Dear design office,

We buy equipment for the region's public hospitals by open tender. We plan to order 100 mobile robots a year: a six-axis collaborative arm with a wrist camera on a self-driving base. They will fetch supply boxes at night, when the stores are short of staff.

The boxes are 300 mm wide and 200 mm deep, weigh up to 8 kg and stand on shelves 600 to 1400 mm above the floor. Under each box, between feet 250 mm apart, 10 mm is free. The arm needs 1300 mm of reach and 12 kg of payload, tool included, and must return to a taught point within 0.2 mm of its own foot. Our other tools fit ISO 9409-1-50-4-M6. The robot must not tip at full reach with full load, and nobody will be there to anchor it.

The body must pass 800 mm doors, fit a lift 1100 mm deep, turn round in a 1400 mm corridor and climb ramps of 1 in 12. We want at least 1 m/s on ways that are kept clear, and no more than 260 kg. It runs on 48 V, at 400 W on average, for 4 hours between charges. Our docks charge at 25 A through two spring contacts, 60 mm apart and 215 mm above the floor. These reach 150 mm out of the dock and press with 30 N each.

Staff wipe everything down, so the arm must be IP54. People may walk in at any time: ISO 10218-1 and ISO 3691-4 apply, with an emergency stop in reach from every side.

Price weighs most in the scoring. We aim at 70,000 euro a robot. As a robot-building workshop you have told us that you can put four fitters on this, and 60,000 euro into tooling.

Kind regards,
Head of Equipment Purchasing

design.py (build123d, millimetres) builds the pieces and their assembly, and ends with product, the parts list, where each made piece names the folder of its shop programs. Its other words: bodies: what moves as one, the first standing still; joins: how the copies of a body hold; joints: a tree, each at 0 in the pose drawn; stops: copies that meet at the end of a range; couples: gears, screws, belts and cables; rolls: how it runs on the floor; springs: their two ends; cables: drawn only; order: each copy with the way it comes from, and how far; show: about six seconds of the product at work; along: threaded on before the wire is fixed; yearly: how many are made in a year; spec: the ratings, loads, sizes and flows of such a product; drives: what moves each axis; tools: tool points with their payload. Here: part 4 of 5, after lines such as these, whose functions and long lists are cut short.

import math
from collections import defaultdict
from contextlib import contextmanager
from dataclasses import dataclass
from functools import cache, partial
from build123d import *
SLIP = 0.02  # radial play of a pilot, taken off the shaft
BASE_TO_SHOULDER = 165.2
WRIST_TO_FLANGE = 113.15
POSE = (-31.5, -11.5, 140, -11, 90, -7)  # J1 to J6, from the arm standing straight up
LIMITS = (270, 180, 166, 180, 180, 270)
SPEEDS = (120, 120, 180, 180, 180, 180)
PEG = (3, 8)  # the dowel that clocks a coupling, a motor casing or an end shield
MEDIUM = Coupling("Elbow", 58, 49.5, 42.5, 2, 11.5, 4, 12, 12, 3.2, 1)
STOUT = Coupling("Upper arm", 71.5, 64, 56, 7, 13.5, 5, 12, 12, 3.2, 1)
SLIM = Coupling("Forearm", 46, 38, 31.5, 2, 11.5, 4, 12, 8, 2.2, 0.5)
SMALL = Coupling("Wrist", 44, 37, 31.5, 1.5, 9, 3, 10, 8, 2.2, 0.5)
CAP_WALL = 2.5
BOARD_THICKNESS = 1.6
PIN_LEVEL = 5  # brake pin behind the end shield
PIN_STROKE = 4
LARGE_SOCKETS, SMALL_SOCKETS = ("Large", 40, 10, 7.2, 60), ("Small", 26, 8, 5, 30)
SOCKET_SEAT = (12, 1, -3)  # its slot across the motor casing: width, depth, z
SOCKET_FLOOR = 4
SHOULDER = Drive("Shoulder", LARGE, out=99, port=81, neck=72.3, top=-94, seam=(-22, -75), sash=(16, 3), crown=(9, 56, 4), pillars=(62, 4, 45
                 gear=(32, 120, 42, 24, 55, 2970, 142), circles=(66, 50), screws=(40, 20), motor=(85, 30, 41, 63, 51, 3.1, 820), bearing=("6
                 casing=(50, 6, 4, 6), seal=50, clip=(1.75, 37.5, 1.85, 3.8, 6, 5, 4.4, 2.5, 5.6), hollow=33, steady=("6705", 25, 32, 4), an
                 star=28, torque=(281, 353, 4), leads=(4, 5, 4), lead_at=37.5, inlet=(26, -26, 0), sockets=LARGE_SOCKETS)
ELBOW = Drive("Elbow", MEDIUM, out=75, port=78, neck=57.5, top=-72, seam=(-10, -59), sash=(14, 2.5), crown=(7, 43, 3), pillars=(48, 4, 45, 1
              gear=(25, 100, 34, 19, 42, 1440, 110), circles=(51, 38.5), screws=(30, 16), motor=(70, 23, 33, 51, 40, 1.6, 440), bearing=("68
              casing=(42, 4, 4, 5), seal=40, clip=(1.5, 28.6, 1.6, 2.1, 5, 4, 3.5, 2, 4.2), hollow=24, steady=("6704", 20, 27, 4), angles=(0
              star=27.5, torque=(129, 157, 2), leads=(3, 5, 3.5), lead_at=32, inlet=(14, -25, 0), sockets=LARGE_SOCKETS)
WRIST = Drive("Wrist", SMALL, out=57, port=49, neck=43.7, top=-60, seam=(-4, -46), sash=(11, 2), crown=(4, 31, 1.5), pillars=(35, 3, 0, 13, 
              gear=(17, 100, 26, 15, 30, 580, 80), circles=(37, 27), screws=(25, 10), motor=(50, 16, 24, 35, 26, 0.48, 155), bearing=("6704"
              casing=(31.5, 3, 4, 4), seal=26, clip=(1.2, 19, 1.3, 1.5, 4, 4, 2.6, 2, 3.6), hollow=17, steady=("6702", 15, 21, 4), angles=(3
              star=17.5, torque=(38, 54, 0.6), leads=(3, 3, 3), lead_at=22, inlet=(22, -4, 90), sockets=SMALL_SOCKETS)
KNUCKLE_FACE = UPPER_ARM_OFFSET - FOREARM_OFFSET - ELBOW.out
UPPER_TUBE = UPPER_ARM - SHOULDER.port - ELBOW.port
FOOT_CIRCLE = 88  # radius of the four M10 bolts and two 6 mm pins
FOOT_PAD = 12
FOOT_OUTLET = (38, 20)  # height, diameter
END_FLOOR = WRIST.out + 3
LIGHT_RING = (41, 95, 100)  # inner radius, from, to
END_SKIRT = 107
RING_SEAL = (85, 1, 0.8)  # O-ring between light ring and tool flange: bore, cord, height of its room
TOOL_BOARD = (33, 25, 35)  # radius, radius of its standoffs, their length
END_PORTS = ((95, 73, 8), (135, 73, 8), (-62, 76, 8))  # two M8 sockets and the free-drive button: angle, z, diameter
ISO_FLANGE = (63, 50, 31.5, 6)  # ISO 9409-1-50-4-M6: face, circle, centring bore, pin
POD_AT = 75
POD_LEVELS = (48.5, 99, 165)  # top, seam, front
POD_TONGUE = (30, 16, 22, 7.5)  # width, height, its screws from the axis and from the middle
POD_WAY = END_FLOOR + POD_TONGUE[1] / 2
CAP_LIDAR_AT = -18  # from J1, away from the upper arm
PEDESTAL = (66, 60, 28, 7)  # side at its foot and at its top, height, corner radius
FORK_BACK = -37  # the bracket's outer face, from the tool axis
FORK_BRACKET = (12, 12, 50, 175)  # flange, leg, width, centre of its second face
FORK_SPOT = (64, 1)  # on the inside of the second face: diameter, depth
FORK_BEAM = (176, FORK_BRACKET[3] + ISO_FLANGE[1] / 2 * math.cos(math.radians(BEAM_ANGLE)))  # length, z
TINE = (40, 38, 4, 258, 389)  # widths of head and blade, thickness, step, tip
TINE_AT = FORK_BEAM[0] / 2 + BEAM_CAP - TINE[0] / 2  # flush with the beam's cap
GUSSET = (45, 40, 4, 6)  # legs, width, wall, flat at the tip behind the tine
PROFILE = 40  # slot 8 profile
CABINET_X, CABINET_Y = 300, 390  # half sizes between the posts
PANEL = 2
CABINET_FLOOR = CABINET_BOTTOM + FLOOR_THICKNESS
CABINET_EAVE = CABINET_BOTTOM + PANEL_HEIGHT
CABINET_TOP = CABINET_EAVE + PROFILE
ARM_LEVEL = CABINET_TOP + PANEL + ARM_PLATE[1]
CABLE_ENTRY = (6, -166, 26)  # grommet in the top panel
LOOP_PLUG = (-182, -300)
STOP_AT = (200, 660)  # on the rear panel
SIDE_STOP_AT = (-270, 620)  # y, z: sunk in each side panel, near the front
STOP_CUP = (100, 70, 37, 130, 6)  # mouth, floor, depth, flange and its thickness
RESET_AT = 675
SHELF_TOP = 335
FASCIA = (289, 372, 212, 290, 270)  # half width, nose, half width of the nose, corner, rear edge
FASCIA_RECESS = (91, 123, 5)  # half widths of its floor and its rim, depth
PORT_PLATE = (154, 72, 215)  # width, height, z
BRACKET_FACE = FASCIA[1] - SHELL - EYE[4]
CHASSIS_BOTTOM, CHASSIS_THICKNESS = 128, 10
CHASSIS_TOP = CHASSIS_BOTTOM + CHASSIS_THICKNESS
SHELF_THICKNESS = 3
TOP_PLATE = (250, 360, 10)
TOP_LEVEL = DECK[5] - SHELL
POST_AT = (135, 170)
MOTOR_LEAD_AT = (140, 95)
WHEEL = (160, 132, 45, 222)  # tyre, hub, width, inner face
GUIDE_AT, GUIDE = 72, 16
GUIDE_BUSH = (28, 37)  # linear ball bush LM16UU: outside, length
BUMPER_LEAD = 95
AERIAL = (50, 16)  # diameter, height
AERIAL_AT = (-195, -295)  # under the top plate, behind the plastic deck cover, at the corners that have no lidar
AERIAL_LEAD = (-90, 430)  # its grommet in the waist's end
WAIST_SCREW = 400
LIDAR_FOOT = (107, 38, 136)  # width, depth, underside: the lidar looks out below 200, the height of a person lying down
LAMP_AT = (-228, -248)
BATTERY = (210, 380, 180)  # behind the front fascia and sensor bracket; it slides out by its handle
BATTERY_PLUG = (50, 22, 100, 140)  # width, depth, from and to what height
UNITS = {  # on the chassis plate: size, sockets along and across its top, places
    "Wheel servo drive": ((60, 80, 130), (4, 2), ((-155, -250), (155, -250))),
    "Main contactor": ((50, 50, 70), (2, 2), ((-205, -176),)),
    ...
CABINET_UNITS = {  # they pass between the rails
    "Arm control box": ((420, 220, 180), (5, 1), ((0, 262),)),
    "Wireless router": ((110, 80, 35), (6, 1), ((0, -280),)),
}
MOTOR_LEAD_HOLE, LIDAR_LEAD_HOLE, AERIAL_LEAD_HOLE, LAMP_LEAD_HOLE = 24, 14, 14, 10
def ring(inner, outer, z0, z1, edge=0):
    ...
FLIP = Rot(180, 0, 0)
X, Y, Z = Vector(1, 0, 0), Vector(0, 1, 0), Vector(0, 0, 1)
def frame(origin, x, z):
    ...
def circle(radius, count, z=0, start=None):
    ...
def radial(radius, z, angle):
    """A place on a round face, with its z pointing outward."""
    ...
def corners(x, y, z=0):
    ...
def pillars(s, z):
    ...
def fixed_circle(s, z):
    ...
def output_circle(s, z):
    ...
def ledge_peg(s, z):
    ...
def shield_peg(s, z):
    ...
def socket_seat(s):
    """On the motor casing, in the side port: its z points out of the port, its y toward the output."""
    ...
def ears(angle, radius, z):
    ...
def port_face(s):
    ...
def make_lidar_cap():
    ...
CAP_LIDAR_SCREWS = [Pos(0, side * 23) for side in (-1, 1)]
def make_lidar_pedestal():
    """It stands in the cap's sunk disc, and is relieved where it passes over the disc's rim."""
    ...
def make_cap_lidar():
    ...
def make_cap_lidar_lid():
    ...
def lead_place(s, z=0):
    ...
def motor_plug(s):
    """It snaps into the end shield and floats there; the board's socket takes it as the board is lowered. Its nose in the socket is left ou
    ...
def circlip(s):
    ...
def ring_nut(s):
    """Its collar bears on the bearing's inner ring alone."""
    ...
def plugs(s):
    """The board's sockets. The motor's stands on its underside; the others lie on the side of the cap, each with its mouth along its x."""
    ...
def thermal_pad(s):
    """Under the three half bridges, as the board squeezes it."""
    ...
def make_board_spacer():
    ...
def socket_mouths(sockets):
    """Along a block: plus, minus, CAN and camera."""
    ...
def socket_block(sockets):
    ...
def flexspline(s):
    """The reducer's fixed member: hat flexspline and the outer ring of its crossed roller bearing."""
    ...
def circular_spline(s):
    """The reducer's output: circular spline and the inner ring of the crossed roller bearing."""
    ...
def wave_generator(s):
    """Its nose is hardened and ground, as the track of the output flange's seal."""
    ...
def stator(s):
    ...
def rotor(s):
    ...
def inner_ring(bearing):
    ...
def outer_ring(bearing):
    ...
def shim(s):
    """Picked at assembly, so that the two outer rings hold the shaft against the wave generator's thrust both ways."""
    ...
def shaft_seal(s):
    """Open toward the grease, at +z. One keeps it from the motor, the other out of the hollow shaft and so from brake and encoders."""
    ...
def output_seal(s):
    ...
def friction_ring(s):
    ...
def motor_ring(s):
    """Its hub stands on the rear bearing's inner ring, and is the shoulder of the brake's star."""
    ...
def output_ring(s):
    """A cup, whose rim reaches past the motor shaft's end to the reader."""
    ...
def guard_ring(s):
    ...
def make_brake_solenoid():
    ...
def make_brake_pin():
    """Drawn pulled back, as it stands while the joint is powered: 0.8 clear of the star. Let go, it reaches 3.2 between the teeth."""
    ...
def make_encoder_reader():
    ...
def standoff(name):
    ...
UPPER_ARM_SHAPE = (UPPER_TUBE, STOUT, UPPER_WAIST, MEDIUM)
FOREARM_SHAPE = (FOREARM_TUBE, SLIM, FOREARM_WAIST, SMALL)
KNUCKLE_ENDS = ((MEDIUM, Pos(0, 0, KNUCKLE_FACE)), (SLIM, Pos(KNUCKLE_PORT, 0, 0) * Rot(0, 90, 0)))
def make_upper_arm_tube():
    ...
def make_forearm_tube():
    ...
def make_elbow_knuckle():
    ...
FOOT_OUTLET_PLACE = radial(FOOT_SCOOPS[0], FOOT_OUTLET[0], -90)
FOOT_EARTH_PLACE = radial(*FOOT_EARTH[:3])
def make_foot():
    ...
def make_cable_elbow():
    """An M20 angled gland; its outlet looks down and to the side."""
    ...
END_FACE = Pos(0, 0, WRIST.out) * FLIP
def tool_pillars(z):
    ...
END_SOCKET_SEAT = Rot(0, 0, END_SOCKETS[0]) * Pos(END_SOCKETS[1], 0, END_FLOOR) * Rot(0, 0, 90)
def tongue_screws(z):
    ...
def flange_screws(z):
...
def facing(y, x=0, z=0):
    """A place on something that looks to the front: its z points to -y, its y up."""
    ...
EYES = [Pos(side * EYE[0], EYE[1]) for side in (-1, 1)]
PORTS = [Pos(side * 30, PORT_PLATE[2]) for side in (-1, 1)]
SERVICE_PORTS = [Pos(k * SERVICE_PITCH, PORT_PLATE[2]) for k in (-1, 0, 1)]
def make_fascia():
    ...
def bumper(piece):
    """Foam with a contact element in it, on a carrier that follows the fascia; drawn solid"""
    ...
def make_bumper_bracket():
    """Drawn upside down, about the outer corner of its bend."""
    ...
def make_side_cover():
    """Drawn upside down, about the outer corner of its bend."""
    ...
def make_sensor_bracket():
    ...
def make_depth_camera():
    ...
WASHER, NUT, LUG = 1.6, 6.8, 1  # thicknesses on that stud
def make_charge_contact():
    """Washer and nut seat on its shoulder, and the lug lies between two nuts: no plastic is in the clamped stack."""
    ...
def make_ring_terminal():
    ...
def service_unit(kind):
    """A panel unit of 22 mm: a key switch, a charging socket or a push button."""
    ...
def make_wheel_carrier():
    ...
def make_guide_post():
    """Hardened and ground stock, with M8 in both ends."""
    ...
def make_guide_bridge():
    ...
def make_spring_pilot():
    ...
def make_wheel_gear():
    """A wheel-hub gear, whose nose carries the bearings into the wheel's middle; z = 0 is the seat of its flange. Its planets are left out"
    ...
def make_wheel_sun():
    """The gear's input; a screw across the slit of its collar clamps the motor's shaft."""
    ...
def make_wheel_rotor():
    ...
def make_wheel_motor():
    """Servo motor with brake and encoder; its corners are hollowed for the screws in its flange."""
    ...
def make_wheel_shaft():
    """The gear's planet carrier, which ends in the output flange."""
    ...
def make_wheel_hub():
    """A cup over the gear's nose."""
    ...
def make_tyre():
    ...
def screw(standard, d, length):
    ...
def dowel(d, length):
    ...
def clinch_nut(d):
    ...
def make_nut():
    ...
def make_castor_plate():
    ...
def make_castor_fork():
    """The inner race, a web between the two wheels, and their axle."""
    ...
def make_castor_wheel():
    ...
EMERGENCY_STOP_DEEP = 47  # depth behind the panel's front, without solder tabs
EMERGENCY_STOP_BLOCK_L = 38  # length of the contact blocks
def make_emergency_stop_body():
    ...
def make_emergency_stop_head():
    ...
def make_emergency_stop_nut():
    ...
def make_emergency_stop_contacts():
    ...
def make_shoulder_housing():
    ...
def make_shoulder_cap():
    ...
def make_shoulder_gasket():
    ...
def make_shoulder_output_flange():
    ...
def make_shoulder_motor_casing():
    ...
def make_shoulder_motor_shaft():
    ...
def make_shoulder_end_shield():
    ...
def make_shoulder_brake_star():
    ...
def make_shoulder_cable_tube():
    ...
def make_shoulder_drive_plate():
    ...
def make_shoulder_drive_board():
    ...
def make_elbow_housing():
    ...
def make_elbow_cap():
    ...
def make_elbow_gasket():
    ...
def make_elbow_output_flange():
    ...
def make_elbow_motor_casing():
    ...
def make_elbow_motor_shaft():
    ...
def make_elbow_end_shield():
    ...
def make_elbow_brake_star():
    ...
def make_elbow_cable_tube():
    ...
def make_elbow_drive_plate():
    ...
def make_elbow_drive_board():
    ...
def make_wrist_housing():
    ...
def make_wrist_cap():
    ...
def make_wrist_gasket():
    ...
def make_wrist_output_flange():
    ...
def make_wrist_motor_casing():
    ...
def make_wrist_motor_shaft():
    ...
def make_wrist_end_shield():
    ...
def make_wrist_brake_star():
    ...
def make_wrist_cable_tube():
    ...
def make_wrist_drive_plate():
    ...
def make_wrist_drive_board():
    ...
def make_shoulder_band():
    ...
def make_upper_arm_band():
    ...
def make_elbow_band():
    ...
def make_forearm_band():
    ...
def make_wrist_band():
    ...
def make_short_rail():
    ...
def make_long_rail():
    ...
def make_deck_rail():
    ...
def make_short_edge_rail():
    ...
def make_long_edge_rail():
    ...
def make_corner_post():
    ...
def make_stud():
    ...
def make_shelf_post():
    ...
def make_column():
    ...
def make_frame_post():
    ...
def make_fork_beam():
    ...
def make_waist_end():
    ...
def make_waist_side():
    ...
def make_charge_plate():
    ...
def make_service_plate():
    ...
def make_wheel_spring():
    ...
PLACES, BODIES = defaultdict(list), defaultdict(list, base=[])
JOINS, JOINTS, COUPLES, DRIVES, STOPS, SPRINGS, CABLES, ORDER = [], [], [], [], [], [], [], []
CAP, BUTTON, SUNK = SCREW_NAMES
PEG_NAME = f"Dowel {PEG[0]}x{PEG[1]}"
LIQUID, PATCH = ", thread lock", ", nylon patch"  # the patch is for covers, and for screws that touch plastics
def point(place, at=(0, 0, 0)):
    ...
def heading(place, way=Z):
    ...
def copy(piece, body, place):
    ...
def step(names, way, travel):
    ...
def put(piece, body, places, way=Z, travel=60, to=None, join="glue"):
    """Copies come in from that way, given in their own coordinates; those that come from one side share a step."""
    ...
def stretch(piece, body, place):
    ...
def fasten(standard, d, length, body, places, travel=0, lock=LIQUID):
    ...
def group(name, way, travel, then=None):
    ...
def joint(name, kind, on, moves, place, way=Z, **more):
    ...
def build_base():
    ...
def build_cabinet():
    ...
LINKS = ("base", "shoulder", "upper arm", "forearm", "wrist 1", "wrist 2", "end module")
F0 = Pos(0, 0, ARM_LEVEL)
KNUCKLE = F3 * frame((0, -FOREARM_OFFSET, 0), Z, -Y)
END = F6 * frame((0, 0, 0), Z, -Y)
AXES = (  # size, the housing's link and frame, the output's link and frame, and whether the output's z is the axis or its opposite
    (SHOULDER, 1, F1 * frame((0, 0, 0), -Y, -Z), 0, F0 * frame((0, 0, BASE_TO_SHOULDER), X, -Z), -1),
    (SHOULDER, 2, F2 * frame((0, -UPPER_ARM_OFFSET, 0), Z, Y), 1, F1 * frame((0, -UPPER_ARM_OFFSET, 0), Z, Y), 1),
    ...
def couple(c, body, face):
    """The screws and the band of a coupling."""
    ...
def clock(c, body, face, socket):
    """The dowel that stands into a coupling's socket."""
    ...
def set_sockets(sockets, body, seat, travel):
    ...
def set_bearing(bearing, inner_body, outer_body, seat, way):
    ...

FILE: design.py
def build_drive(n):
    """One joint in its housing, wired and closed by its cap."""
    s, link, at, out_link, out, sense = AXES[n - 1]
    body, out_body, spinning, c, size = LINKS[link], LINKS[out_link], f"J{n} rotor", s.coupling, s.name
    reach, (brake, reader) = s.out - s.top, s.angles[2:]
    shell = put(f"{size} housing", body, at)
    put(PEG_NAME, body, at * ledge_peg(s, s.ledge + 2.5 - PEG[1]), travel=reach, to=shell, join="press")
    with group(f"J{n} casing", heading(at), reach):
        casing = put(f"{size} motor casing", body, at)
        put(PEG_NAME, body, at * shield_peg(s, s.casing_end - 2), -Z, 15, to=casing, join="press")
        put(f"{size} shaft seal", body, at * Pos(0, 0, s.gear_back - s.casing[2]), travel=10, to=casing, join="press")
        coil = put(f"{size} stator", body, at, -Z, 50, to=casing)
    gear = step([copy(f"{size} flexspline", body, at), copy(f"{size} circular spline", out_body, out), copy(f"{size} wave generator", spinning, at)], heading(at), 70)
    fasten(CAP, c.screw, s.screws[0], body, [at * p for p in fixed_circle(s, s.gear_back + s.gear[3])])
    with group(f"J{n} rotor", heading(at, -Z), reach):
        shaft = put(f"{size} motor shaft", spinning, at)
        magnets = put(f"{size} rotor", spinning, at, -Z, 70, to=shaft)
        for z, way in ((s.front_bearing, Z), (s.rear_bearing, -Z)):
            JOINS.append([set_bearing(s.bearing, spinning, body, at * Pos(0, 0, z), way)[0], shaft, "press"])
    JOINS.append([gear[2], shaft, "press"])
    with group(f"J{n} end shield", heading(at, -Z), 80):
        shield = put(f"{size} end shield", body, at)
        put(f"{size} shim", body, at, travel=15)
        put(f"{size} motor plug", body, at * lead_place(s), travel=25, to=shield, join="snap")
    fasten(CAP, 3, 10 if s is WRIST else 12, body, [at * p * FLIP for p in circle(s.shield_circle, s.pillars[1], s.shield, s.pillars[2])])
    # pressed while the front is open and the wave generator's nose stands on the press's anvil, so that no force goes through the bearings
    star_place = at * Pos(0, 0, s.star_back)
    put(f"{size} motor encoder ring", spinning, at, -Z, to=shaft, join="press")
    friction = put(f"{size} friction ring", spinning, star_place, -Z, to=shaft, join="press")
    put(f"{size} brake star", spinning, star_place, -Z, to=friction, join="press")
    put(f"{size} circlip", spinning, at * Pos(0, 0, s.groove_back), -Z, to=shaft, join="snap")
    with group(f"J{n} output", heading(at), reach):
        flange = put(f"{size} output flange", out_body, out)
        clock(c, out_body, out * Pos(0, 0, s.out) * FLIP, flange)
        stretch(f"{size} output seal", out_body, out * Pos(0, 0, s.gear_front + s.disc / 2 - 0.3))
        put(f"{size} shaft seal", out_body, out * Pos(0, 0, s.gear_front - 1) * FLIP, travel=10, to=flange, join="press")
        tube = put(f"{size} cable tube", out_body, out, -Z, 25, to=flange, join="press")
        put(f"{size} guard ring", out_body, out * Pos(0, 0, s.floor), travel=20, to=tube)
    fasten(CAP, c.screw, s.screws[1], out_body, [out * p for p in output_circle(s, s.floor)])
    put(f"{size} output encoder ring", out_body, out, -Z)
    solenoid = at * Rot(0, 0, brake) * Pos(s.brake_at, 0, s.shield)
    pin = step([copy("Brake solenoid", body, solenoid), copy("Brake pin", f"J{n} brake pin", solenoid)], heading(at, -Z), 60)
    put("Encoder reader", body, at * Rot(0, 0, reader) * Pos(s.reader_at, 0, s.shield), -Z)
    fasten(CAP, 3, 6, body, [at * p * FLIP for p in ears(brake, s.brake_at, s.shield - 3) + ears(reader, s.reader_at + 5, s.shield - 3)])
    put(f"Plate post M3x{s.pillars[3]}", body, [at * p * FLIP for p in pillars(s, s.shield)])
    with group(f"J{n} drive plate", heading(at, -Z), 60):
        cooler = put(f"{size} drive plate", body, at * Pos(0, 0, s.plate_back))
        put("Board spacer", body, [at * p * FLIP for p in pillars(s, s.plate_back)], travel=5, to=cooler, join="press")
        put(f"{size} thermal pad", body, at * Pos(0, 0, s.board), -Z, 5, to=cooler)
    set_bearing(s.steady, out_body, body, at * Pos(0, 0, s.plate_back), -Z)
    put(f"{size} ring nut", out_body, out * Pos(0, 0, s.plate_back) * FLIP)
    put(f"{size} guard ring", out_body, out * Pos(0, 0, s.tube_end) * FLIP, to=tube)
    put(f"{size} drive board", body, at * Pos(0, 0, s.board) * FLIP)
    put(f"Standoff M3x{s.pillars[4]}", body, [at * p * FLIP for p in pillars(s, s.board_top)])
    set_sockets(s.sockets, body, at * socket_seat(s), 60)
    with group(f"J{n} cap", heading(at, -Z), 70):
        lid = put("Lidar cap" if n == 1 else f"{size} cap", body, at)
        put(f"{size} gasket", body, at, to=lid)
        if n == 1:
            seat = at * Pos(CAP_LIDAR_AT, 0, s.dish) * FLIP
            put("Lidar pedestal", body, seat)
            step([copy(piece, body, seat * Pos(0, 0, PEDESTAL[2])) for piece in ("Cap lidar", "Cap lidar lid")], heading(seat), 20)
            fasten(CAP, 3, 35, body, [seat * Pos(0, 0, -CAP_WALL) * p * FLIP for p in CAP_LIDAR_SCREWS], 110, PATCH)
    fasten(BUTTON, 3, 8, body, [at * p * FLIP for p in pillars(s, s.pillar_top - 3)], lock=PATCH)
    angle, limit = POSE[n - 1], LIMITS[n - 1]
    joint(f"J{n}", "hinge", LINKS[n - 1], LINKS[n], at * Pos(0, 0, s.gear_front - s.gear[3] / 2), Z * sense, range=[-limit - angle, limit - angle])
    joint(spinning, "hinge", body, spinning, at * Pos(0, 0, s.stack_back))
    joint(f"J{n} brake", "slide", body, f"J{n} brake pin", solenoid * Pos(0, 0, -PIN_LEVEL), -X, range=[0, PIN_STROKE], holds_by=pin)
    COUPLES.append({"follows": spinning, "drive": f"J{n}", "ratio": (s.gear[1] + 1) * sense * (1 if out_link > link else -1), "between": [gear[2], gear[out_link > link]], "unit": True})
    DRIVES.append({"joint": f"J{n}", "by": [coil, magnets], "rated": s.torque[0], "peak": s.torque[1], "speed": SPEEDS[n - 1], "brake": True})


def build_end_module():
    body = LINKS[6]
    put("End module", body, END)
    with group("camera", heading(END, X), 40):
        head = put("Camera head", body, END)
        stretch("Camera seal", body, END)
        put("Insert M3", body, [END * p * Pos(0, 0, -2.6) for p in POD_SCREWS], travel=10, to=head, join="press")
        put("Teach button", body, [END * p for p in POD_KEYS], travel=15, to=head)
        with group("camera sleeve", heading(END), 20):
            sleeve = put("Camera sleeve", body, END)
            put("Insert M3", body, [END * Pos(POD_AT, 0, 0) * p * FLIP for p in corners(12, 12, CAMERA_SEAT)], travel=50, to=sleeve, join="press")
            put("Camera module", body, END * Pos(POD_AT, 0, CAMERA_SEAT), -Z, 70)
            fasten(CAP, 3, 8, body, [END * Pos(POD_AT, 0, 0) * p * FLIP for p in corners(12, 12, CAMERA_SEAT - BOARD_THICKNESS)])
            put("Camera light", body, END * Pos(POD_AT, 0, POD_LEVELS[2] - 9), travel=15, to=sleeve)
            put("Camera window", body, END * Pos(POD_AT, 0, POD_LEVELS[2] - 2.5), travel=10, to=sleeve)
        fasten(SUNK, 3, 6, body, [END * p for p in POD_SCREWS], lock=PATCH)
    fasten(CAP, 4, 20, body, [END * p for p in tongue_screws(END_FLOOR + POD_TONGUE[1])])
    for piece, (angle, z, _) in zip(("Tool socket", "Tool socket", "Free-drive button"), END_PORTS):
        put(piece, body, END * radial(SMALL.radius - 1, z, angle), travel=15)
    put(f"Standoff M3x{TOOL_BOARD[2]}", body, [END * p for p in tool_pillars(END_FLOOR)])
    set_sockets(SMALL_SOCKETS, body, END * END_SOCKET_SEAT, 50)


def close_end_module():
    """Once it is on the arm and plugged in."""
    body = LINKS[6]
    put("Tool board", body, END * Pos(0, 0, END_FLOOR + TOOL_BOARD[2]), travel=15)
    fasten(BUTTON, 3, 8, body, [END * p for p in tool_pillars(END_FLOOR + TOOL_BOARD[2] + BOARD_THICKNESS)], lock=PATCH)
    put("Light ring", body, END, travel=80, to="End module-1")
    stretch("Light ring seal", body, END * Pos(0, 0, LIGHT_RING[2] - RING_SEAL[2] / 2))
    put("Tool flange", body, END, travel=80)
    fasten(CAP, 3, 10, body, [END * p for p in flange_screws(END_SKIRT - 3.5)], 80, PATCH)


def build_fork():
    body, (length, level), x = LINKS[6], FORK_BEAM, FORK_BACK
    front = END * frame((x, 0, level), Y, X)
    tines = [side * TINE_AT for side in (-1, 1)]
    put("Dowel 6x12", body, END * Pos(ISO_FLANGE[1] / 2, 0, WRIST_TO_FLANGE - 6), travel=10, to="Tool flange-1", join="press")
    put("Fork bracket", body, END, travel=70)
    fasten(CAP, 6, 14, body, [END * p for p in circle(ISO_FLANGE[1] / 2, 4, WRIST_TO_FLANGE + FORK_BRACKET[0] - 6.5)], 110)
    with group("fork", heading(END, -X), 30, heading(END, Y * 400)):
        beam = put("Fork beam", body, END * frame((x - HALF, -length / 2, level), X, Y))
        put("Slot nut M6", body, [front * Pos(side * BEAM_SCREW, 0) for side in (-1, 1)], X, length)
        put("Slot nut M6", body, [front * Pos(tines[1], 0), END * frame((x - HALF, tines[1], GUSSET_TOP), Y, Z)], X, 30)
        put("Slot nut M6", body, [front * Pos(tines[0], 0), END * frame((x - HALF, tines[0], GUSSET_TOP), Y, Z)], -X, 30)
        put("Beam cap", body, [END * frame((x - HALF, side * length / 2, level), X, Y * side) for side in (-1, 1)], travel=15, to=beam, join="press")
        put("Gusset", body, [END * Pos(x, y, GUSSET_TOP) for y in tines])
        fasten(CAP, 6, 14, body, [END * Pos(x - HALF, y, GUSSET_TOP + GUSSET[2]) for y in tines], GUSSET[0] + 15)
        for y in tines:
            flat = END * frame((x, y, 0), Z, X)
            tine = put("Tine", body, flat, travel=20)
            fasten(CAP, 6, 14, body, [flat * Pos(z, 0, TINE[2]) for z in TINE_SCREWS])
            put("Tine sleeve", body, END * frame((x + TINE[2] / 2, y, TINE[3]), Y, Z), travel=150, to=tine)
    fasten(CAP, 6, 22, body, [front * Pos(side * BEAM_SCREW, 0, FORK_BRACKET[1] - FORK_SPOT[1]) for side in (-1, 1)])


UPPER_TUBE_PLACE = AXES[1][2] * port_face(SHOULDER)
FOREARM_TUBE_PLACE = KNUCKLE * KNUCKLE_ENDS[1][1]


def put_tube(piece, body, place, shape):
    length, first, _, last = shape
    with group(piece.lower(), heading(place), 40):
        tube = put(piece, body, place)
        clock(first, body, place, tube)
        clock(last, body, place * Pos(0, 0, length) * FLIP, tube)


def build_arm():
    set_sockets(LARGE_SOCKETS, "base", F0, 20)
    put("Foot", "base", F0)
    fasten(CAP, 10, 25, "base", [F0 * p for p in circle(FOOT_CIRCLE, 4, FOOT_PAD)])
    put("Cable elbow", "base", F0 * FOOT_OUTLET_PLACE, travel=15)
    fasten(BUTTON, 4, 8, "base", F0 * FOOT_EARTH_PLACE, lock=PATCH)
    for n, (s, link, at, out_link, out, _) in enumerate(AXES, 1):
        face = out * Pos(0, 0, s.out) * FLIP
        with group(f"joint {n}", heading(face) if out_link < link else heading(at, -X), 40):
            build_drive(n)
        if n in (1, 2):
            couple(s.coupling, LINKS[out_link], face)
        else:
            couple(s.coupling, LINKS[link], at * port_face(s))
        if n == 2:
            put_tube("Upper arm tube", LINKS[2], UPPER_TUBE_PLACE, UPPER_ARM_SHAPE)
            couple(STOUT, LINKS[2], UPPER_TUBE_PLACE)
        if n == 3:
            put("Elbow knuckle", LINKS[3], KNUCKLE, -Z, 30)
            couple(MEDIUM, LINKS[3], face)
            put_tube("Forearm tube", LINKS[3], FOREARM_TUBE_PLACE, FOREARM_SHAPE)
            couple(SLIM, LINKS[3], FOREARM_TUBE_PLACE)
    with group("end module", heading(END), 30):
        build_end_module()
    couple(SMALL, LINKS[6], END * END_FACE)
    close_end_module()
    build_fork()


build_base()
build_cabinet()
build_arm()


def via(body, place, *points):
    return [(body, (place * Pos(*p)).position) for p in points]


def cable(d, colour, route):
    """Through these corners, each rounded to three and a half diameters."""
    ways = [(b - a).normalized() for (_, a), (_, b) in zip(route, route[1:])]
    through = [(*route[0], ways[0])]
    for (body, at), before, after in zip(route[1:], ways, ways[1:]):
        reach = 3.5 * d * math.tan(math.radians(before.get_angle(after)) / 2)
        through += [(body, at - before * reach, before), (body, at + after * reach, after)] if reach > 1 else [(body, at, after)]
    through.append((*route[-1], ways[-1]))
    through = [a for a, b in zip(through, through[1:]) if (b[1] - a[1]).length > 0.5] + through[-1:]
    CABLES.append({"d": d, "finish": f"{colour} rubber", "through": [[body, [round(v, 2) for v in at], [round(v, 4) for v in way]] for body, at, way in through]})


PIN_PITCH = 2  # JST PH


def from_pin(body, socket, number, count, *heights):
    """Out of that pin of an upright socket whose row lies along x."""
    return via(body, socket, *[((number - (count + 1) / 2) * PIN_PITCH, 0, z) for z in heights])


def twin(d, colour, pins, route, apart):
    """Two single wires from their pins, that far to each side of the route; they part for the terminals at its end."""
    for side, shade, start in zip((1, -1), (colour, "black"), pins):
        cable(d, shade, start + [(body, at + Vector(apart) * side * (2.5 if k == len(route) else 1)) for k, (body, at) in enumerate(route, 1)])


TRUNK = ("red", "black", "green", "blue")  # single wires: plus, minus, the CAN pair and the camera's coax
SIGNAL = 2  # diameter of the last two


def trunk_size(s, k):
    return s.leads[0] if k < 2 else SIGNAL


def lanes(s):
    """Across the cable way: the four wires of the trunk, and the board's lead between the last two."""
    sizes = [s.leads[0], s.leads[0], SIGNAL, s.leads[1], SIGNAL]
    middles = [sum(sizes[:k]) + d / 2 + 0.4 * (k - 2) - sum(sizes) / 2 for k, d in enumerate(sizes)]
    return middles[:3] + [middles[4], middles[3]]


def in_tube(s, k):
    d = s.leads[0]
    return ((-0.45 * d, -0.55 * d), (-0.45 * d, 0.55 * d), (0.3 * d + 1, -1.1), (0.3 * d + 1, 1.1))[k]


def up_the_way(n, along, lane, level):
    """From the back of a joint's socket block, past end shield, drive plate and board."""
    s, link, at, *_ = AXES[n - 1]
    start = via(LINKS[link], at * socket_seat(s), (along, 0.1 - SOCKET_SEAT[0] / 2, s.way_at - s.casing[0] + SOCKET_SEAT[1] if s is WRIST else s.sockets[2] - 3))
    return start + via(LINKS[link], at * Rot(0, 0, s.angles[0]), (s.way_at, lane, s.casing_end + 1.5), (s.way_at, lane, level))


def trunk(n, k):
    """One wire through a joint: from its socket block round under the cap, and out of the cable tube."""
    s, link, at, out_link, *_ = AXES[n - 1]
    way, lane, level, (x, y) = at * Rot(0, 0, s.angles[0]), lanes(s)[k], s.dish + CAP_WALL + 2.5, in_tube(s, k)
    return up_the_way(n, lane + 4 * (s is WRIST), lane, level) + via(LINKS[link], way, (x, y, level), (x, y, s.stack_back)) + via(LINKS[out_link], way, (x, y, s.floor))


def plug_in(body, seat, sockets, k, d, entry, level):
    """Round a loose loop at that level over a socket block, and down into its socket."""
    x, y, _ = point(seat.inverse(), tuple(entry))
    way, mouth = 1 if k < 2 else -1, socket_mouths(sockets)[k]
    side, far = x + way * 7 * d, way * (7 * d + abs(y))
    return via(body, seat, (x, y, level), (side, y, level), (side, far, level), (mouth, far, level), (mouth, 0, level), (mouth, 0, SOCKET_FLOOR))


def into_port(n, k, d, entry):
    s, link, at, *_ = AXES[n - 1]
    return plug_in(LINKS[link], at * socket_seat(s), s.sockets, k, d, entry, s.port - 2 - s.casing[0] + SOCKET_SEAT[1])


def wire_drive(n):
    s, link, at, *_ = AXES[n - 1]
    body, sockets, tap = LINKS[link], plugs(s), s.leads[1]
    cable(s.leads[2], "orange", via(body, at * lead_place(s), (0, 0, s.stack_back - s.overhang), (0, 0, s.board + 1)))
    lead = up_the_way(n, lanes(s)[4] + 4 * (s is WRIST), lanes(s)[4], s.board_top - 0.8 * tap - 3)
    cable(tap, "black", lead + via(body, at * sockets["bus"], (4 * tap, 0, -0.8 * tap), (-3, 0, -0.8 * tap)))
    brake = [(1.2, "red", 1, 7.5), (1.2, "black", -1, 9)]
    encoder = [(1.2, "red", 3.125, 10), (1.2, "black", 1.875, 11.3), (2, "grey", -1.25, 7.8)]  # 3.3 V, ground, and the four signal cores
    for name, wires, angle, radius in zip(("brake", "encoder"), (brake, encoder), s.angles[2:], (s.brake_at + 3, s.reader_at + 5)):
        for d, colour, pin, drop in wires:
            level = s.shield - drop - s.board_top
            cable(d, colour, via(body, at * Rot(0, 0, angle), (radius, -6, s.shield - drop)) + via(body, at * sockets[name], (8, pin, level), (8, pin, -2.6), (-3, pin, -2.6)))


TOOL_PLUGS = {"supply": Pos(-4, 0), "pod": Pos(21, 6), "socket 1": Pos(-4, 21), "socket 2": Pos(-15, 13), "button": Pos(21, -12)}  # under the tool board
RUN = CHASSIS_TOP + BATTERY[2] + 8  # cables cross the base over the battery
LOFT = CABINET_EAVE - 10  # and the cabinet under its top
FREE_SOCKETS = {(piece, k): [tuple(point(Pos(x, y, level) * p)) for p in unit_sockets(size, sockets)]
                for units, level in ((UNITS, CHASSIS_TOP), (CABINET_UNITS, CABINET_FLOOR)) for piece, (size, sockets, places) in units.items() for k, (x, y) in enumerate(places)}
FREE_LANES = {side: POST_AT[0] - HALF - 3 for side in (-1, 1)}
PAST_POSTS = (WAIST[0] + 10, WAIST[1] + 15)


def terminal(piece, k=0):
    """The next free socket of a unit."""
    return FREE_SOCKETS[piece, k].pop(0)


def next_lane(d, x):
    """The harness lies flat over the battery, and fills from the frame posts inward, on the side of that x."""
    side = 1 if x > 0 else -1
    FREE_LANES[side] -= d
    return side * (FREE_LANES[side] + d / 2)


def over(at, level):
    return (at[0], at[1], level)


def round_post(at):
    """A unit in a side bay is reached round the frame post."""
    return [tuple(math.copysign(past, v) for past, v in zip(PAST_POSTS, at))] if abs(at[0]) > WAIST[0] and abs(at[1]) < WAIST[1] else []


def harness(d, start, end):
    """The corners between two places in the base, seen from above."""
    if start[1] * end[1] > 0:
        return round_post(start) + round_post(end) if abs(start[0] - end[0]) > 110 else []
    x = next_lane(d, min(start, end, key=lambda at: at[1])[0])
    return round_post(start) + [(x, math.copysign(PAST_POSTS[1], at[1])) for at in (start, end)] + round_post(end)


def wire(d, colour, start, end, *rest, level=RUN):
    """Up from one terminal, along the harness, and down to the other, or on from there."""
    cable(d, colour, via("base", Pos(), start, *[over(p, level) for p in (start, *harness(d, start, end), end)], end, *rest))


def riser(d, colour, start, shaft, *rest):
    """From a terminal in the base up the middle, into the cabinet."""
    cable(d, colour, via("base", Pos(), start, over(start, RUN), over((shaft[0], math.copysign(PAST_POSTS[1], start[1])), RUN), over(shaft, RUN), over(shaft, rest[0][2]), *rest))


def from_foot(lift):
    """Out through the foot's elbow."""
    bend = F0 * FOOT_OUTLET_PLACE * Pos(-lift, 0, 26)
    return via("base", bend, (0, 0, 0)) + via("base", bend * Rot(0, 40, 0), (0, 0, 27))


def into_cabinet(dx, dy, end, lane):
    x, y = CABLE_ENTRY[0] + dx, CABLE_ENTRY[1] + dy
    return via("base", Pos(), (x, y, ARM_LEVEL + 4), (x, y, LOFT), *([(lane, -60, LOFT), (lane, 160, LOFT)] if end[1] > 0 else []), over(end, LOFT), end)


def wire_arm():
    body, board, end_block = LINKS[6], END * Pos(0, 0, END_FLOOR + TOOL_BOARD[2]), END * END_SOCKET_SEAT
    lead_in = via("base", F0, (0, -SOCKET_SEAT[0] / 2 + 0.1, 5), (0, -48, FOOT_OUTLET[0] - 1.5))
    cable(8, "black", lead_in + from_foot(-1.5) + into_cabinet(0, 4, terminal("Arm control box"), -20))
    for k, colour in enumerate(TRUNK):
        for n, (s, _, at, out_link, *_) in enumerate(AXES, 1):
            route, d, (x, y) = trunk(n, k), trunk_size(s, k), in_tube(s, k)
            if n == 3:  # round the knuckle
                route += via(LINKS[out_link], at, (x, y, s.out + KNUCKLE_FACE + x))
            if n == 1:
                route += plug_in("base", F0, LARGE_SOCKETS, k, d, route[-1][1], 28)
            elif n < 6:
                route += into_port(1 if n == 2 else n + 1, k, d, route[-1][1])
            else:
                route += via(body, at * Rot(0, 0, s.angles[0]), (x, y, END_FLOOR + 16)) + via(body, end_block, *[(socket_mouths(SMALL_SOCKETS)[k], 0, z) for z in (16, SOCKET_FLOOR)])
            cable(d, colour, route)
        d, middle = trunk_size(ELBOW, k), (UPPER_TUBE_PLACE * Pos(*in_tube(ELBOW, k), UPPER_TUBE / 2)).position
        cable(d, colour, into_port(2, k, d, middle)[::-1] + into_port(3, k, d, middle))
    for n in range(1, 7):
        wire_drive(n)
    inward = SOCKET_SEAT[0] / 2 - 0.1
    cable(3, "black", via(body, end_block, (-3, inward, 4)) + via(body, board * TOOL_PLUGS["supply"], (0, 0, 4 - TOOL_BOARD[2]), (0, 0, -1)))
    cable(SIGNAL, "blue", via(body, end_block, (9, inward, 6)) + via(body, END, (6, -1.2, POD_WAY), (POD_AT, -1.2, POD_WAY), (POD_AT, -1.2, CAMERA_SEAT - BOARD_THICKNESS)))

    def pod_pins(*numbers):
        return [from_pin(body, board * TOOL_PLUGS["pod"] * Rot(0, 0, 90), number, 5, -1, -8) for number in numbers]

    def to_pod(lift, turn):
        return via(body, END, (20 - lift, 1.5, POD_WAY + 13), (20 - lift, 1.5, POD_WAY - lift), (POD_AT + turn, 1.5, POD_WAY - lift))

    lamp = via(body, END * Pos(POD_AT, 0, 0), (-19, 0, CAMERA_SEAT - 8), (-19, 0, CAMERA_SEAT + 4), (-15, 0, CAMERA_SEAT + 16), (-15, 0, POD_LEVELS[2] - 9))
    twin(0.9, "red", pod_pins(1, 2), to_pod(-1.2, -15) + lamp, heading(END, -0.5 * Y))
    for key, number, lift in zip(POD_KEYS, (3, 4), (1.2, 0)):
        twin(0.9, "grey", pod_pins(number, 5), to_pod(lift, -10) + via(body, END * key, (0, 0, -17), (0, 0, -10)), heading(END, -0.5 * Y - 0.35 * Z))
    for name, count, (angle, z, _), depth, aside in zip(("socket 1", "socket 2", "button"), (8, 5, 2), END_PORTS, (12, 12, 10), (0, 0, 9)):
        seat = END * radial(SMALL.radius - 1, z, angle)
        pins = [from_pin(body, board * TOOL_PLUGS[name], number, count, -1, -8) for number in (1, count)]
        twin(1.4, "red", pins, via(body, seat, (0, aside, aside / 2 - 25), (0, 0, -depth)), heading(seat, 0.8 * Y))
    s, _, at, *_ = AXES[0]
    x, y, top = *LOOP_PLUG, CABINET_TOP + PANEL
    plug = via("base", Pos(x + 38, y, top + 9), (0, 0, 0), (12, 0, 0))
    lidar = via(LINKS[1], at, (0, 0, s.dish - PEDESTAL[2]), (0, 0, s.dish + 8), (-7, 0, s.board - 4), (-7, 0, s.stack_back)) + via("base", at, (-7, 0, BASE_TO_SHOULDER - FOOT_OUTLET[0] - 4))
    cable(3, "black", lidar + via("base", F0, (0, -48, FOOT_OUTLET[0] + 4)) + from_foot(4) + via("base", Pos(0, 0, top), (-30, -165, 52), (-88, -240, 48)) + plug[::-1])
    data, supply = (via("base", Pos(0, 0, top), (-106, -290 + dx, rise), (-60, -260, rise - 5), (-22 + dx, -225 + 2 * dx, 6)) for rise, dx in ((33, -4), (24, 4)))
    cable(5, "black", plug + data + into_cabinet(-4, -4, terminal("Wireless router"), 0))
    x, y = CABLE_ENTRY[0] + 4, CABLE_ENTRY[1] - 4
    riser(4, "black", terminal("Fuse distributor"), (10, -40), (x, y, LOFT), (x, y, ARM_LEVEL + 4), *[tuple(at) for _, at in (plug + supply)[::-1]])


def from_bumper(end, socket):
    """From under the chassis up through the nearer grommet on the right, beside its middle, and on to the rear."""
    start = [point(end, (0, y, BUMPER_LEAD)) for y in (FASCIA_RECESS[2] - FASCIA[1], -160)]
    x, y = MOTOR_LEAD_AT[0] - 4.4, math.copysign(MOTOR_LEAD_AT[1] + 4.4, start[0][1])
    lane = next_lane(3, x)
    plan = [(x, y), (lane, y + 35), (lane, PAST_POSTS[1]), socket]
    cable(3, "yellow", via("base", Pos(), *start, (x, y, BUMPER_LEAD), *[over(p, RUN) for p in plan], socket))


def service_terminal(port, x, y=0):
    """On the body of the key switch, the brake release button or the charging socket."""
    return (x - SERVICE_PORTS[port].position.X, BRACKET_FACE - 11 + y, PORT_PLATE[2] + 10)


def battery_terminal(x):
    return (x, -(BATTERY[1] + BATTERY_PLUG[1]) / 2, CHASSIS_TOP + BATTERY_PLUG[3])


def wire_power():
    fuse, bar, main, isolator, charge, converter, branch, box = (partial(terminal, piece) for piece in (
        "Fuse block", "Negative bar", "Main contactor", "Battery contactor", "Charge relay", "DC converter", "Fuse distributor", "Arm control box"))
    lugs = [(p.position.X, WASHER + NUT + 3.2 - BRACKET_FACE, PORT_PLATE[2] + 23) for p in PORTS]
    wire(6, "red", battery_terminal(12), fuse())
    wire(6, "black", battery_terminal(-12), bar())
    wire(6, "red", fuse(), isolator())
    wire(6, "red", isolator(), fuse())
    wire(2.5, "red", fuse(), service_terminal(0, 5))
    wire(2.5, "red", service_terminal(0, -5), isolator())
    wire(2.5, "black", isolator(), bar())
    wire(6, "red", fuse(), main())
    for colour, source, x in (("red", fuse, 22), ("black", bar, -29)):
        wire(3.5, colour, source(), converter())
        wire(3.5, colour, converter(), branch())
        end = box()
        riser(6, colour, source(), (x, -15), over((end[0], 160), LOFT - 10), over(end, LOFT - 10), end)
    wire(5, "red", service_terminal(2, 5), fuse())
    wire(5, "black", service_terminal(2, -5), bar())
    wire(5, "red", lugs[1], charge())
    wire(5, "black", lugs[0], bar())
    wire(5, "red", charge(), fuse())
    wire(2.5, "red", fuse(), service_terminal(1, 5))
    for k, side in enumerate((-1, 1)):
        drive = partial(terminal, "Wheel servo drive", k)
        wire(6, "red", main(), drive())
        wire(6, "black", bar(), drive())
        wire(3, "grey", branch(), drive())
        wire(2.5, "white", service_terminal(1, -5), drive())
        x, y, start = side * MOTOR_LEAD_AT[0], -MOTOR_LEAD_AT[1], drive()
        lead = via("base", Pos(), start, over(start, 305), (side * 170, -195, 305), (side * 168, -140, 305), (x, y, 260), (x, y, CHASSIS_TOP))
        cable(7, "orange", lead + via(f"{('left', 'right')[k]} carrier", Pos(0, 0, WHEEL[0] / 2), (x, y, 0), (side * 75, y, 0), (side * 75, -31, 0)))


def wire_control():
    main, charge, safety, computer, branch, box, router = (partial(terminal, piece) for piece in (
        "Main contactor", "Charge relay", "Safety controller", "Navigation computer", "Fuse distributor", *CABINET_UNITS))
    wire(4, "grey", branch(), safety())
    wire(4, "grey", branch(), computer())
    for end, sign, side in zip(ENDS, (1, -1), ("right", "left")):
        for k, (colour, source) in enumerate((("yellow", safety), ("violet", computer))):  # supply and stop outputs; scans
            hole, inlet = point(end * LIDAR_LEAD, (0, 2.2 - 4.4 * k, 0)), end * LIDAR_PLACE * Rot(0, 0, 10 * k)
            down = [point(inlet, at) for at in ((-48, 30, SHELF_TOP + 22), (-48, 30, LIDAR_FOOT[2] + 12), (-24, 15, LIDAR_FOOT[2] + 12))]  # behind the lidar
            wire(4, colour, source(), over(hole, SHELF_TOP), over(hole, SHELF_TOP + 22), *down, level=RUN - 5)
        for eye in EYES:
            back, start = end * facing(-BRACKET_FACE) * eye, computer()
            wire(4, "grey", start, point(back, (0, 0, -28)), point(back), level=RUN - 2)
        from_bumper(end, safety())
        socket, (x, y), (lead, level), under = router(), AERIAL_AT, AERIAL_LEAD, TOP_LEVEL - TOP_PLATE[2] - AERIAL[1] / 2
        coax = via("base", end, (x, y + AERIAL[0] / 2, under), (x, y + 55, under), (lead, -WAIST[1] - 35, level), (lead, 40 - WAIST[1], level), (-20, -18, level), (-20, -18, 570))
        cable(3, "black", coax + via("base", Pos(), over(socket, 570), socket))
    wire(3, "violet", computer(), battery_terminal(0), level=RUN + 1)
    wire(3, "violet", computer(), safety())
    wire(3, "grey", computer(), charge())
    wire(4, "yellow", safety(), main())
    wire(2.5, "yellow", safety(), service_terminal(2, 0, -4))
    end = box()
    riser(4, "yellow", safety(), (25, 15), over((end[0], 160), LOFT - 20), over(end, LOFT - 20), end)
    riser(3, "yellow", safety(), (0, 35), (0, CABINET_Y + 6, RESET_AT))
    for start, shaft, end in ((branch(), (25, -25), router()), (computer(), (-10, -30), router())):
        riser(4, "grey", start, shaft, over(end, 560), end)
    start, end = router(), box()
    cable(4, "grey", via("base", Pos(), start, over(start, LOFT - 18), (45, 160, LOFT - 18), over(end, LOFT - 18), end))
    for k, side in enumerate((-1, 1)):
        wire(4, "violet", computer(), terminal("Wheel servo drive", k))
        wire(3, "yellow", safety(), terminal("Wheel servo drive", k))
        side_block = (side * (CABINET_X + PROFILE - STOP_CUP[2] + 8 - EMERGENCY_STOP_DEEP), *SIDE_STOP_AT)
        for way, block in ((1, (side * STOP_AT[0], CABINET_Y + 5, STOP_AT[1])), (-1, side_block)):
            level = block[2] + 44
            riser(4, "yellow", safety(), (side * 35, way * 30), (side * 45, way * 150, level), over(block, level), over(block, block[2] + EMERGENCY_STOP_BLOCK_L / 2))
    for end in ENDS:
        wire(3, "grey", branch(), point(end * Pos(*LAMP_AT, SHELF_TOP)), level=RUN - 3)
    for k in range(4):
        strip, start = Rot(0, 0, 90 * k) * facing(-WAIST[1 - k % 2], 0, WAIST_SCREW), branch()
        inside = point(strip, (0, 0, -60))
        cable(3, "grey", via("base", Pos(), start, over(start, RUN), (85, PAST_POSTS[1], RUN), (85, 175, RUN), over(inside, RUN + 20), inside, point(strip, (0, 0, PANEL))))


wire_arm()
wire_power()
wire_control()


def copies(piece, shape):
    return [place * shape for place in PLACES[piece]]


if __name__ == "__main__":
    assembly = Compound(children=[
        *copies("Chassis plate", make_chassis_plate()),  # Chassis plate
        *copies("Motor lead grommet", grommet(MOTOR_LEAD_HOLE, CHASSIS_THICKNESS)),  # Motor lead grommet
        *copies("Frame post", make_frame_post()),  # Frame post
        *copies("Shelf post", make_shelf_post()),  # Shelf post
        *copies("Bumper bracket", make_bumper_bracket()),  # Bumper bracket
        *copies("Castor plate", make_castor_plate()),  # Castor plate
        *copies("Castor fork", make_castor_fork()),  # Castor fork
        *copies("Castor wheel", make_castor_wheel()),  # Castor wheel
        *copies("Wheel carrier", make_wheel_carrier()),  # Wheel carrier
        *copies("Guide bush", ring(GUIDE / 2 + SLIP, GUIDE_BUSH[0] / 2 - SLIP, 0, GUIDE_BUSH[1], 0.4)),  # Guide bush
        *copies("Spring pilot", make_spring_pilot()),  # Spring pilot
        *copies("Wheel gear", make_wheel_gear()),  # Wheel gear
        *copies("Wheel gear sun", make_wheel_sun()),  # Wheel gear sun
        *copies("Wheel motor", make_wheel_motor()),  # Wheel motor
        *copies("Wheel motor rotor", make_wheel_rotor()),  # Wheel motor rotor
        *copies("Wheel gear shaft", make_wheel_shaft()),  # Wheel gear shaft
        *copies("Wheel hub", make_wheel_hub()),  # Wheel hub
        *copies("Tyre", make_tyre()),  # Tyre
        *copies("Guide post", make_guide_post()),  # Guide post
        *copies("Wheel spring", make_wheel_spring()),  # Wheel spring

        *copies("Guide bridge", make_guide_bridge()),  # Guide bridge
        *copies("Battery keeper", make_battery_keeper()),  # Battery keeper
        *copies("Battery", make_battery()),  # Battery
        *copies("Sensor bracket", make_sensor_bracket()),  # Sensor bracket
        *copies("Clinch nut M4", clinch_nut(4)),  # Clinch nut M4
        *copies("Clinch nut M5", clinch_nut(5)),  # Clinch nut M5
        *copies("Depth camera", make_depth_camera()),  # Depth camera
        *copies("Charge plate", make_charge_plate()),  # Charge plate
        *copies("Charge contact", make_charge_contact()),  # Charge contact
        *copies("Washer M8", ring(4.2, 8, 0, WASHER)),  # Washer M8
        *copies("Nut M8", make_nut()),  # Nut M8
        *copies("Ring terminal", make_ring_terminal()),  # Ring terminal
        *copies("Standoff M5x25", standoff("Standoff M5x25")),  # Standoff M5x25
        *copies("Service plate", make_service_plate()),  # Service plate
        *copies("Key switch", service_unit("key")),  # Key switch
        *copies("Panel nut", ring(11, 14.5, 0, 6)),  # Panel nut
        *copies("Brake release button", service_unit("button")),  # Brake release button
        *copies("Charging socket", service_unit("socket")),  # Charging socket
        *copies("Wheel servo drive", boxed_unit("Wheel servo drive")),  # Wheel servo drive
        *copies("Main contactor", boxed_unit("Main contactor")),  # Main contactor
        *copies("Battery contactor", boxed_unit("Battery contactor")),  # Battery contactor
        *copies("Fuse block", boxed_unit("Fuse block")),  # Fuse block
        *copies("Negative bar", boxed_unit("Negative bar")),  # Negative bar
        *copies("Charge relay", boxed_unit("Charge relay")),  # Charge relay
        *copies("Navigation computer", boxed_unit("Navigation computer")),  # Navigation computer
        *copies("Safety controller", boxed_unit("Safety controller")),  # Safety controller
        *copies("DC converter", boxed_unit("DC converter")),  # DC converter
        *copies("Fuse distributor", boxed_unit("Fuse distributor")),  # Fuse distributor
        *copies("Shelf", make_shelf()),  # Shelf
        *copies("Lidar lead grommet", grommet(LIDAR_LEAD_HOLE, SHELF_THICKNESS)),  # Lidar lead grommet
        *copies("Lamp lens", make_lamp_lens()),  # Lamp lens
        *copies("Corner lamp", make_corner_lamp()),  # Corner lamp
        *copies("Side cover", make_side_cover()),  # Side cover
        *copies("Fascia", make_fascia()),  # Fascia
        *copies("Front bumper", bumper("Front bumper")),  # Front bumper
        *copies("Rear bumper", bumper("Rear bumper")),  # Rear bumper
        *copies("Lidar plate", make_lidar_plate()),  # Lidar plate
        *copies("Lidar", make_lidar()),  # Lidar
        *copies("Slot nut M8", slot_nut(8)),  # Slot nut M8
        *copies("Waist end", make_waist_end()),  # Waist end
        *copies("Light strip", make_light_strip()),  # Light strip
        *copies("Waist side", make_waist_side()),  # Waist side
        *copies("Aerial lead grommet", grommet(AERIAL_LEAD_HOLE, PANEL)),  # Aerial lead grommet
        *copies("Top plate", make_top_plate()),  # Top plate
        *copies("Aerial", make_aerial()),  # Aerial
        *copies("Column", make_column()),  # Column
        *copies("Deck cover", make_deck_cover()),  # Deck cover
        *copies("Spacer", make_spacer()),  # Spacer
        *copies("Cabinet floor", make_cabinet_floor()),  # Cabinet floor
        *copies("Edge trim", make_edge_trim()),  # Edge trim
        *copies("Arm control box", boxed_unit("Arm control box")),  # Arm control box
        *copies("Wireless router", boxed_unit("Wireless router")),  # Wireless router
        *copies("Short rail", make_short_rail()),  # Short rail
        *copies("Long rail", make_long_rail()),  # Long rail
        *copies("Stud", make_stud()),  # Stud
        *copies("Corner post", make_corner_post()),  # Corner post
        *copies("Short edge rail", make_short_edge_rail()),  # Short edge rail
        *copies("Long edge rail", make_long_edge_rail()),  # Long edge rail
        *copies("Deck rail", make_deck_rail()),  # Deck rail
        *copies("Corner cap", make_corner_cap()),  # Corner cap
        *copies("Front panel", make_front_panel()),  # Front panel
        *copies("Side panel", make_side_panel()),  # Side panel
        *copies("Stop button cup", make_stop_cup()),  # Stop button cup
        *copies("Stop button head", make_emergency_stop_head()),  # Stop button head
        *copies("Stop button body", make_emergency_stop_body()),  # Stop button body
        *copies("Stop button nut", make_emergency_stop_nut()),  # Stop button nut
        *copies("Stop button contacts", make_emergency_stop_contacts()),  # Stop button contacts
        *copies("Rear panel", make_rear_panel()),  # Rear panel
        *copies("Reset button", service_unit("button")),  # Reset button
        *copies("Top panel", make_top_panel()),  # Top panel
        *copies("Grommet", grommet(CABLE_ENTRY[2], PANEL)),  # Grommet
        *copies("Network coupler", make_loop_plug()),  # Network coupler
        *copies("Arm plate", make_arm_plate()),  # Arm plate
        *copies("Dowel 6x20", dowel(6, 20)),  # Dowel 6x20
        *copies("Large socket block", socket_block(LARGE_SOCKETS)),  # Large socket block
        *copies("Foot", make_foot()),  # Foot
        *copies("Cable elbow", make_cable_elbow()),  # Cable elbow
        *copies("Shoulder housing", make_shoulder_housing()),  # Shoulder housing
        *copies("Dowel 3x8", dowel(*PEG)),  # Dowel 3x8
        *copies("Shoulder motor casing", make_shoulder_motor_casing()),  # Shoulder motor casing
        *copies("Shoulder shaft seal", shaft_seal(SHOULDER)),  # Shoulder shaft seal
        *copies("Shoulder stator", stator(SHOULDER)),  # Shoulder stator
        *copies("Shoulder flexspline", flexspline(SHOULDER)),  # Shoulder flexspline
        *copies("Shoulder circular spline", circular_spline(SHOULDER)),  # Shoulder circular spline
        *copies("Shoulder wave generator", wave_generator(SHOULDER)),  # Shoulder wave generator
        *copies("Shoulder motor shaft", make_shoulder_motor_shaft()),  # Shoulder motor shaft
        *copies("Shoulder rotor", rotor(SHOULDER)),  # Shoulder rotor
        *copies("Bearing 6808 inner ring", inner_ring(SHOULDER.bearing)),  # Bearing 6808 inner ring
        *copies("Bearing 6808 outer ring", outer_ring(SHOULDER.bearing)),  # Bearing 6808 outer ring
        *copies("Shoulder end shield", make_shoulder_end_shield()),  # Shoulder end shield
        *copies("Shoulder shim", shim(SHOULDER)),  # Shoulder shim
        *copies("Shoulder motor plug", motor_plug(SHOULDER)),  # Shoulder motor plug
        *copies("Shoulder output flange", make_shoulder_output_flange()),  # Shoulder output flange
        *copies("Shoulder output seal", output_seal(SHOULDER)),  # Shoulder output seal
        *copies("Shoulder cable tube", make_shoulder_cable_tube()),  # Shoulder cable tube
        *copies("Shoulder guard ring", guard_ring(SHOULDER)),  # Shoulder guard ring
        *copies("Shoulder motor encoder ring", motor_ring(SHOULDER)),  # Shoulder motor encoder ring
        *copies("Shoulder friction ring", friction_ring(SHOULDER)),  # Shoulder friction ring
        *copies("Shoulder brake star", make_shoulder_brake_star()),  # Shoulder brake star
        *copies("Shoulder circlip", circlip(SHOULDER)),  # Shoulder circlip
        *copies("Shoulder output encoder ring", output_ring(SHOULDER)),  # Shoulder output encoder ring
        *copies("Brake solenoid", make_brake_solenoid()),  # Brake solenoid
        *copies("Brake pin", make_brake_pin()),  # Brake pin
        *copies("Encoder reader", make_encoder_reader()),  # Encoder reader
        *copies("Plate post M3x16", standoff("Plate post M3x16")),  # Plate post M3x16
        *copies("Shoulder drive plate", make_shoulder_drive_plate()),  # Shoulder drive plate
        *copies("Board spacer", make_board_spacer()),  # Board spacer
        *copies("Shoulder thermal pad", thermal_pad(SHOULDER)),  # Shoulder thermal pad
        *copies("Bearing 6705 inner ring", inner_ring(SHOULDER.steady)),  # Bearing 6705 inner ring
        *copies("Bearing 6705 outer ring", outer_ring(SHOULDER.steady)),  # Bearing 6705 outer ring
        *copies("Shoulder ring nut", ring_nut(SHOULDER)),  # Shoulder ring nut
        *copies("Shoulder drive board", make_shoulder_drive_board()),  # Shoulder drive board
        *copies("Standoff M3x25", standoff("Standoff M3x25")),  # Standoff M3x25
        *copies("Lidar cap", make_lidar_cap()),  # Lidar cap
        *copies("Shoulder gasket", make_shoulder_gasket()),  # Shoulder gasket
        *copies("Lidar pedestal", make_lidar_pedestal()),  # Lidar pedestal
        *copies("Cap lidar", make_cap_lidar()),  # Cap lidar
        *copies("Cap lidar lid", make_cap_lidar_lid()),  # Cap lidar lid
        *copies("Shoulder band", make_shoulder_band()),  # Shoulder band
        *copies("Shoulder cap", make_shoulder_cap()),  # Shoulder cap
        *copies("Upper arm tube", make_upper_arm_tube()),  # Upper arm tube
        *copies("Upper arm band", make_upper_arm_band()),  # Upper arm band
        *copies("Elbow housing", make_elbow_housing()),  # Elbow housing
        *copies("Elbow motor casing", make_elbow_motor_casing()),  # Elbow motor casing
        *copies("Elbow shaft seal", shaft_seal(ELBOW)),  # Elbow shaft seal
        *copies("Elbow stator", stator(ELBOW)),  # Elbow stator
        *copies("Elbow flexspline", flexspline(ELBOW)),  # Elbow flexspline
        *copies("Elbow circular spline", circular_spline(ELBOW)),  # Elbow circular spline
        *copies("Elbow wave generator", wave_generator(ELBOW)),  # Elbow wave generator
        *copies("Elbow motor shaft", make_elbow_motor_shaft()),  # Elbow motor shaft
        *copies("Elbow rotor", rotor(ELBOW)),  # Elbow rotor
        *copies("Bearing 6806 inner ring", inner_ring(ELBOW.bearing)),  # Bearing 6806 inner ring
        *copies("Bearing 6806 outer ring", outer_ring(ELBOW.bearing)),  # Bearing 6806 outer ring
        *copies("Elbow end shield", make_elbow_end_shield()),  # Elbow end shield
        *copies("Elbow shim", shim(ELBOW)),  # Elbow shim
        *copies("Elbow motor plug", motor_plug(ELBOW)),  # Elbow motor plug
        *copies("Elbow output flange", make_elbow_output_flange()),  # Elbow output flange
        *copies("Elbow output seal", output_seal(ELBOW)),  # Elbow output seal
        *copies("Elbow cable tube", make_elbow_cable_tube()),  # Elbow cable tube
        *copies("Elbow guard ring", guard_ring(ELBOW)),  # Elbow guard ring
        *copies("Elbow motor encoder ring", motor_ring(ELBOW)),  # Elbow motor encoder ring
        *copies("Elbow friction ring", friction_ring(ELBOW)),  # Elbow friction ring
        *copies("Elbow brake star", make_elbow_brake_star()),  # Elbow brake star
        *copies("Elbow circlip", circlip(ELBOW)),  # Elbow circlip
        *copies("Elbow output encoder ring", output_ring(ELBOW)),  # Elbow output encoder ring
        *copies("Plate post M3x14", standoff("Plate post M3x14")),  # Plate post M3x14
        *copies("Elbow drive plate", make_elbow_drive_plate()),  # Elbow drive plate
        *copies("Elbow thermal pad", thermal_pad(ELBOW)),  # Elbow thermal pad
        *copies("Bearing 6704 inner ring", inner_ring(WRIST.bearing)),  # Bearing 6704 inner ring
        *copies("Bearing 6704 outer ring", outer_ring(WRIST.bearing)),  # Bearing 6704 outer ring
        *copies("Elbow ring nut", ring_nut(ELBOW)),  # Elbow ring nut
        *copies("Elbow drive board", make_elbow_drive_board()),  # Elbow drive board
        *copies("Standoff M3x10", standoff("Standoff M3x10")),  # Standoff M3x10
        *copies("Elbow cap", make_elbow_cap()),  # Elbow cap
        *copies("Elbow gasket", make_elbow_gasket()),  # Elbow gasket
        *copies("Elbow band", make_elbow_band()),  # Elbow band
        *copies("Elbow knuckle", make_elbow_knuckle()),  # Elbow knuckle
        *copies("Forearm tube", make_forearm_tube()),  # Forearm tube
        *copies("Forearm band", make_forearm_band()),  # Forearm band
        *copies("Wrist housing", make_wrist_housing()),  # Wrist housing
        *copies("Wrist motor casing", make_wrist_motor_casing()),  # Wrist motor casing
        *copies("Wrist shaft seal", shaft_seal(WRIST)),  # Wrist shaft seal
        *copies("Wrist stator", stator(WRIST)),  # Wrist stator
        *copies("Wrist flexspline", flexspline(WRIST)),  # Wrist flexspline
        *copies("Wrist circular spline", circular_spline(WRIST)),  # Wrist circular spline
        *copies("Wrist wave generator", wave_generator(WRIST)),  # Wrist wave generator
        *copies("Wrist motor shaft", make_wrist_motor_shaft()),  # Wrist motor shaft
        *copies("Wrist rotor", rotor(WRIST)),  # Wrist rotor
        *copies("Wrist end shield", make_wrist_end_shield()),  # Wrist end shield
        *copies("Wrist shim", shim(WRIST)),  # Wrist shim
        *copies("Wrist motor plug", motor_plug(WRIST)),  # Wrist motor plug
        *copies("Wrist output flange", make_wrist_output_flange()),  # Wrist output flange
        *copies("Wrist output seal", output_seal(WRIST)),  # Wrist output seal
        *copies("Wrist cable tube", make_wrist_cable_tube()),  # Wrist cable tube
        *copies("Wrist guard ring", guard_ring(WRIST)),  # Wrist guard ring
        *copies("Wrist motor encoder ring", motor_ring(WRIST)),  # Wrist motor encoder ring
        *copies("Wrist friction ring", friction_ring(WRIST)),  # Wrist friction ring
        *copies("Wrist brake star", make_wrist_brake_star()),  # Wrist brake star
        *copies("Wrist circlip", circlip(WRIST)),  # Wrist circlip
        *copies("Wrist output encoder ring", output_ring(WRIST)),  # Wrist output encoder ring
        *copies("Plate post M3x13", standoff("Plate post M3x13")),  # Plate post M3x13
        *copies("Wrist drive plate", make_wrist_drive_plate()),  # Wrist drive plate
        *copies("Wrist thermal pad", thermal_pad(WRIST)),  # Wrist thermal pad
        *copies("Bearing 6702 inner ring", inner_ring(WRIST.steady)),  # Bearing 6702 inner ring
        *copies("Bearing 6702 outer ring", outer_ring(WRIST.steady)),  # Bearing 6702 outer ring
        *copies("Wrist ring nut", ring_nut(WRIST)),  # Wrist ring nut
        *copies("Wrist drive board", make_wrist_drive_board()),  # Wrist drive board
        *copies("Small socket block", socket_block(SMALL_SOCKETS)),  # Small socket block
        *copies("Wrist cap", make_wrist_cap()),  # Wrist cap
        *copies("Wrist gasket", make_wrist_gasket()),  # Wrist gasket
        *copies("Wrist band", make_wrist_band()),  # Wrist band
        *copies("End module", make_end_module()),  # End module
        *copies("Camera head", make_camera_head()),  # Camera head
        *copies("Camera seal", make_camera_seal()),  # Camera seal
        *copies("Insert M3", ring(1.5, INSERT / 2, -INSERT, 0)),  # Insert M3
        *copies("Teach button", make_teach_button()),  # Teach button
        *copies("Camera sleeve", make_camera_sleeve()),  # Camera sleeve
        *copies("Camera module", make_camera_module()),  # Camera module
        *copies("Camera light", make_camera_light()),  # Camera light
        *copies("Camera window", make_camera_window()),  # Camera window
        *copies("Tool socket", make_tool_socket()),  # Tool socket
        *copies("Free-drive button", make_teach_button()),  # Free-drive button
        *copies("Standoff M3x35", standoff("Standoff M3x35")),  # Standoff M3x35
        *copies("Tool board", make_tool_board()),  # Tool board
        *copies("Light ring", make_light_ring()),  # Light ring
        *copies("Light ring seal", make_light_ring_seal()),  # Light ring seal
        *copies("Tool flange", make_tool_flange()),  # Tool flange
        *copies("Dowel 6x12", dowel(6, 12)),  # Dowel 6x12
        *copies("Fork bracket", make_fork_bracket()),  # Fork bracket
        *copies("Fork beam", make_fork_beam()),  # Fork beam
        *copies("Slot nut M6", slot_nut(6)),  # Slot nut M6
        *copies("Beam cap", make_beam_cap()),  # Beam cap
        *copies("Gusset", make_gusset()),  # Gusset
        *copies("Tine", make_tine()),  # Tine
        *copies("Tine sleeve", make_tine_sleeve()),  # Tine sleeve
        *copies("Button screw M3x8, nylon patch", screw(BUTTON, 3, 8)),  # Button screw M3x8, nylon patch
        *copies("Button screw M4x10, nylon patch", screw(BUTTON, 4, 10)),  # Button screw M4x10, nylon patch
        *copies("Button screw M4x12, nylon patch", screw(BUTTON, 4, 12)),  # Button screw M4x12, nylon patch
        *copies("Button screw M4x8, nylon patch", screw(BUTTON, 4, 8)),  # Button screw M4x8, nylon patch
        *copies("Button screw M5x10, nylon patch", screw(BUTTON, 5, 10)),  # Button screw M5x10, nylon patch
        *copies("Button screw M6x10, thread lock", screw(BUTTON, 6, 10)),  # Button screw M6x10, thread lock
        *copies("Button screw M8x12, nylon patch", screw(BUTTON, 8, 12)),  # Button screw M8x12, nylon patch
        *copies("Button screw M8x25, thread lock", screw(BUTTON, 8, 25)),  # Button screw M8x25, thread lock
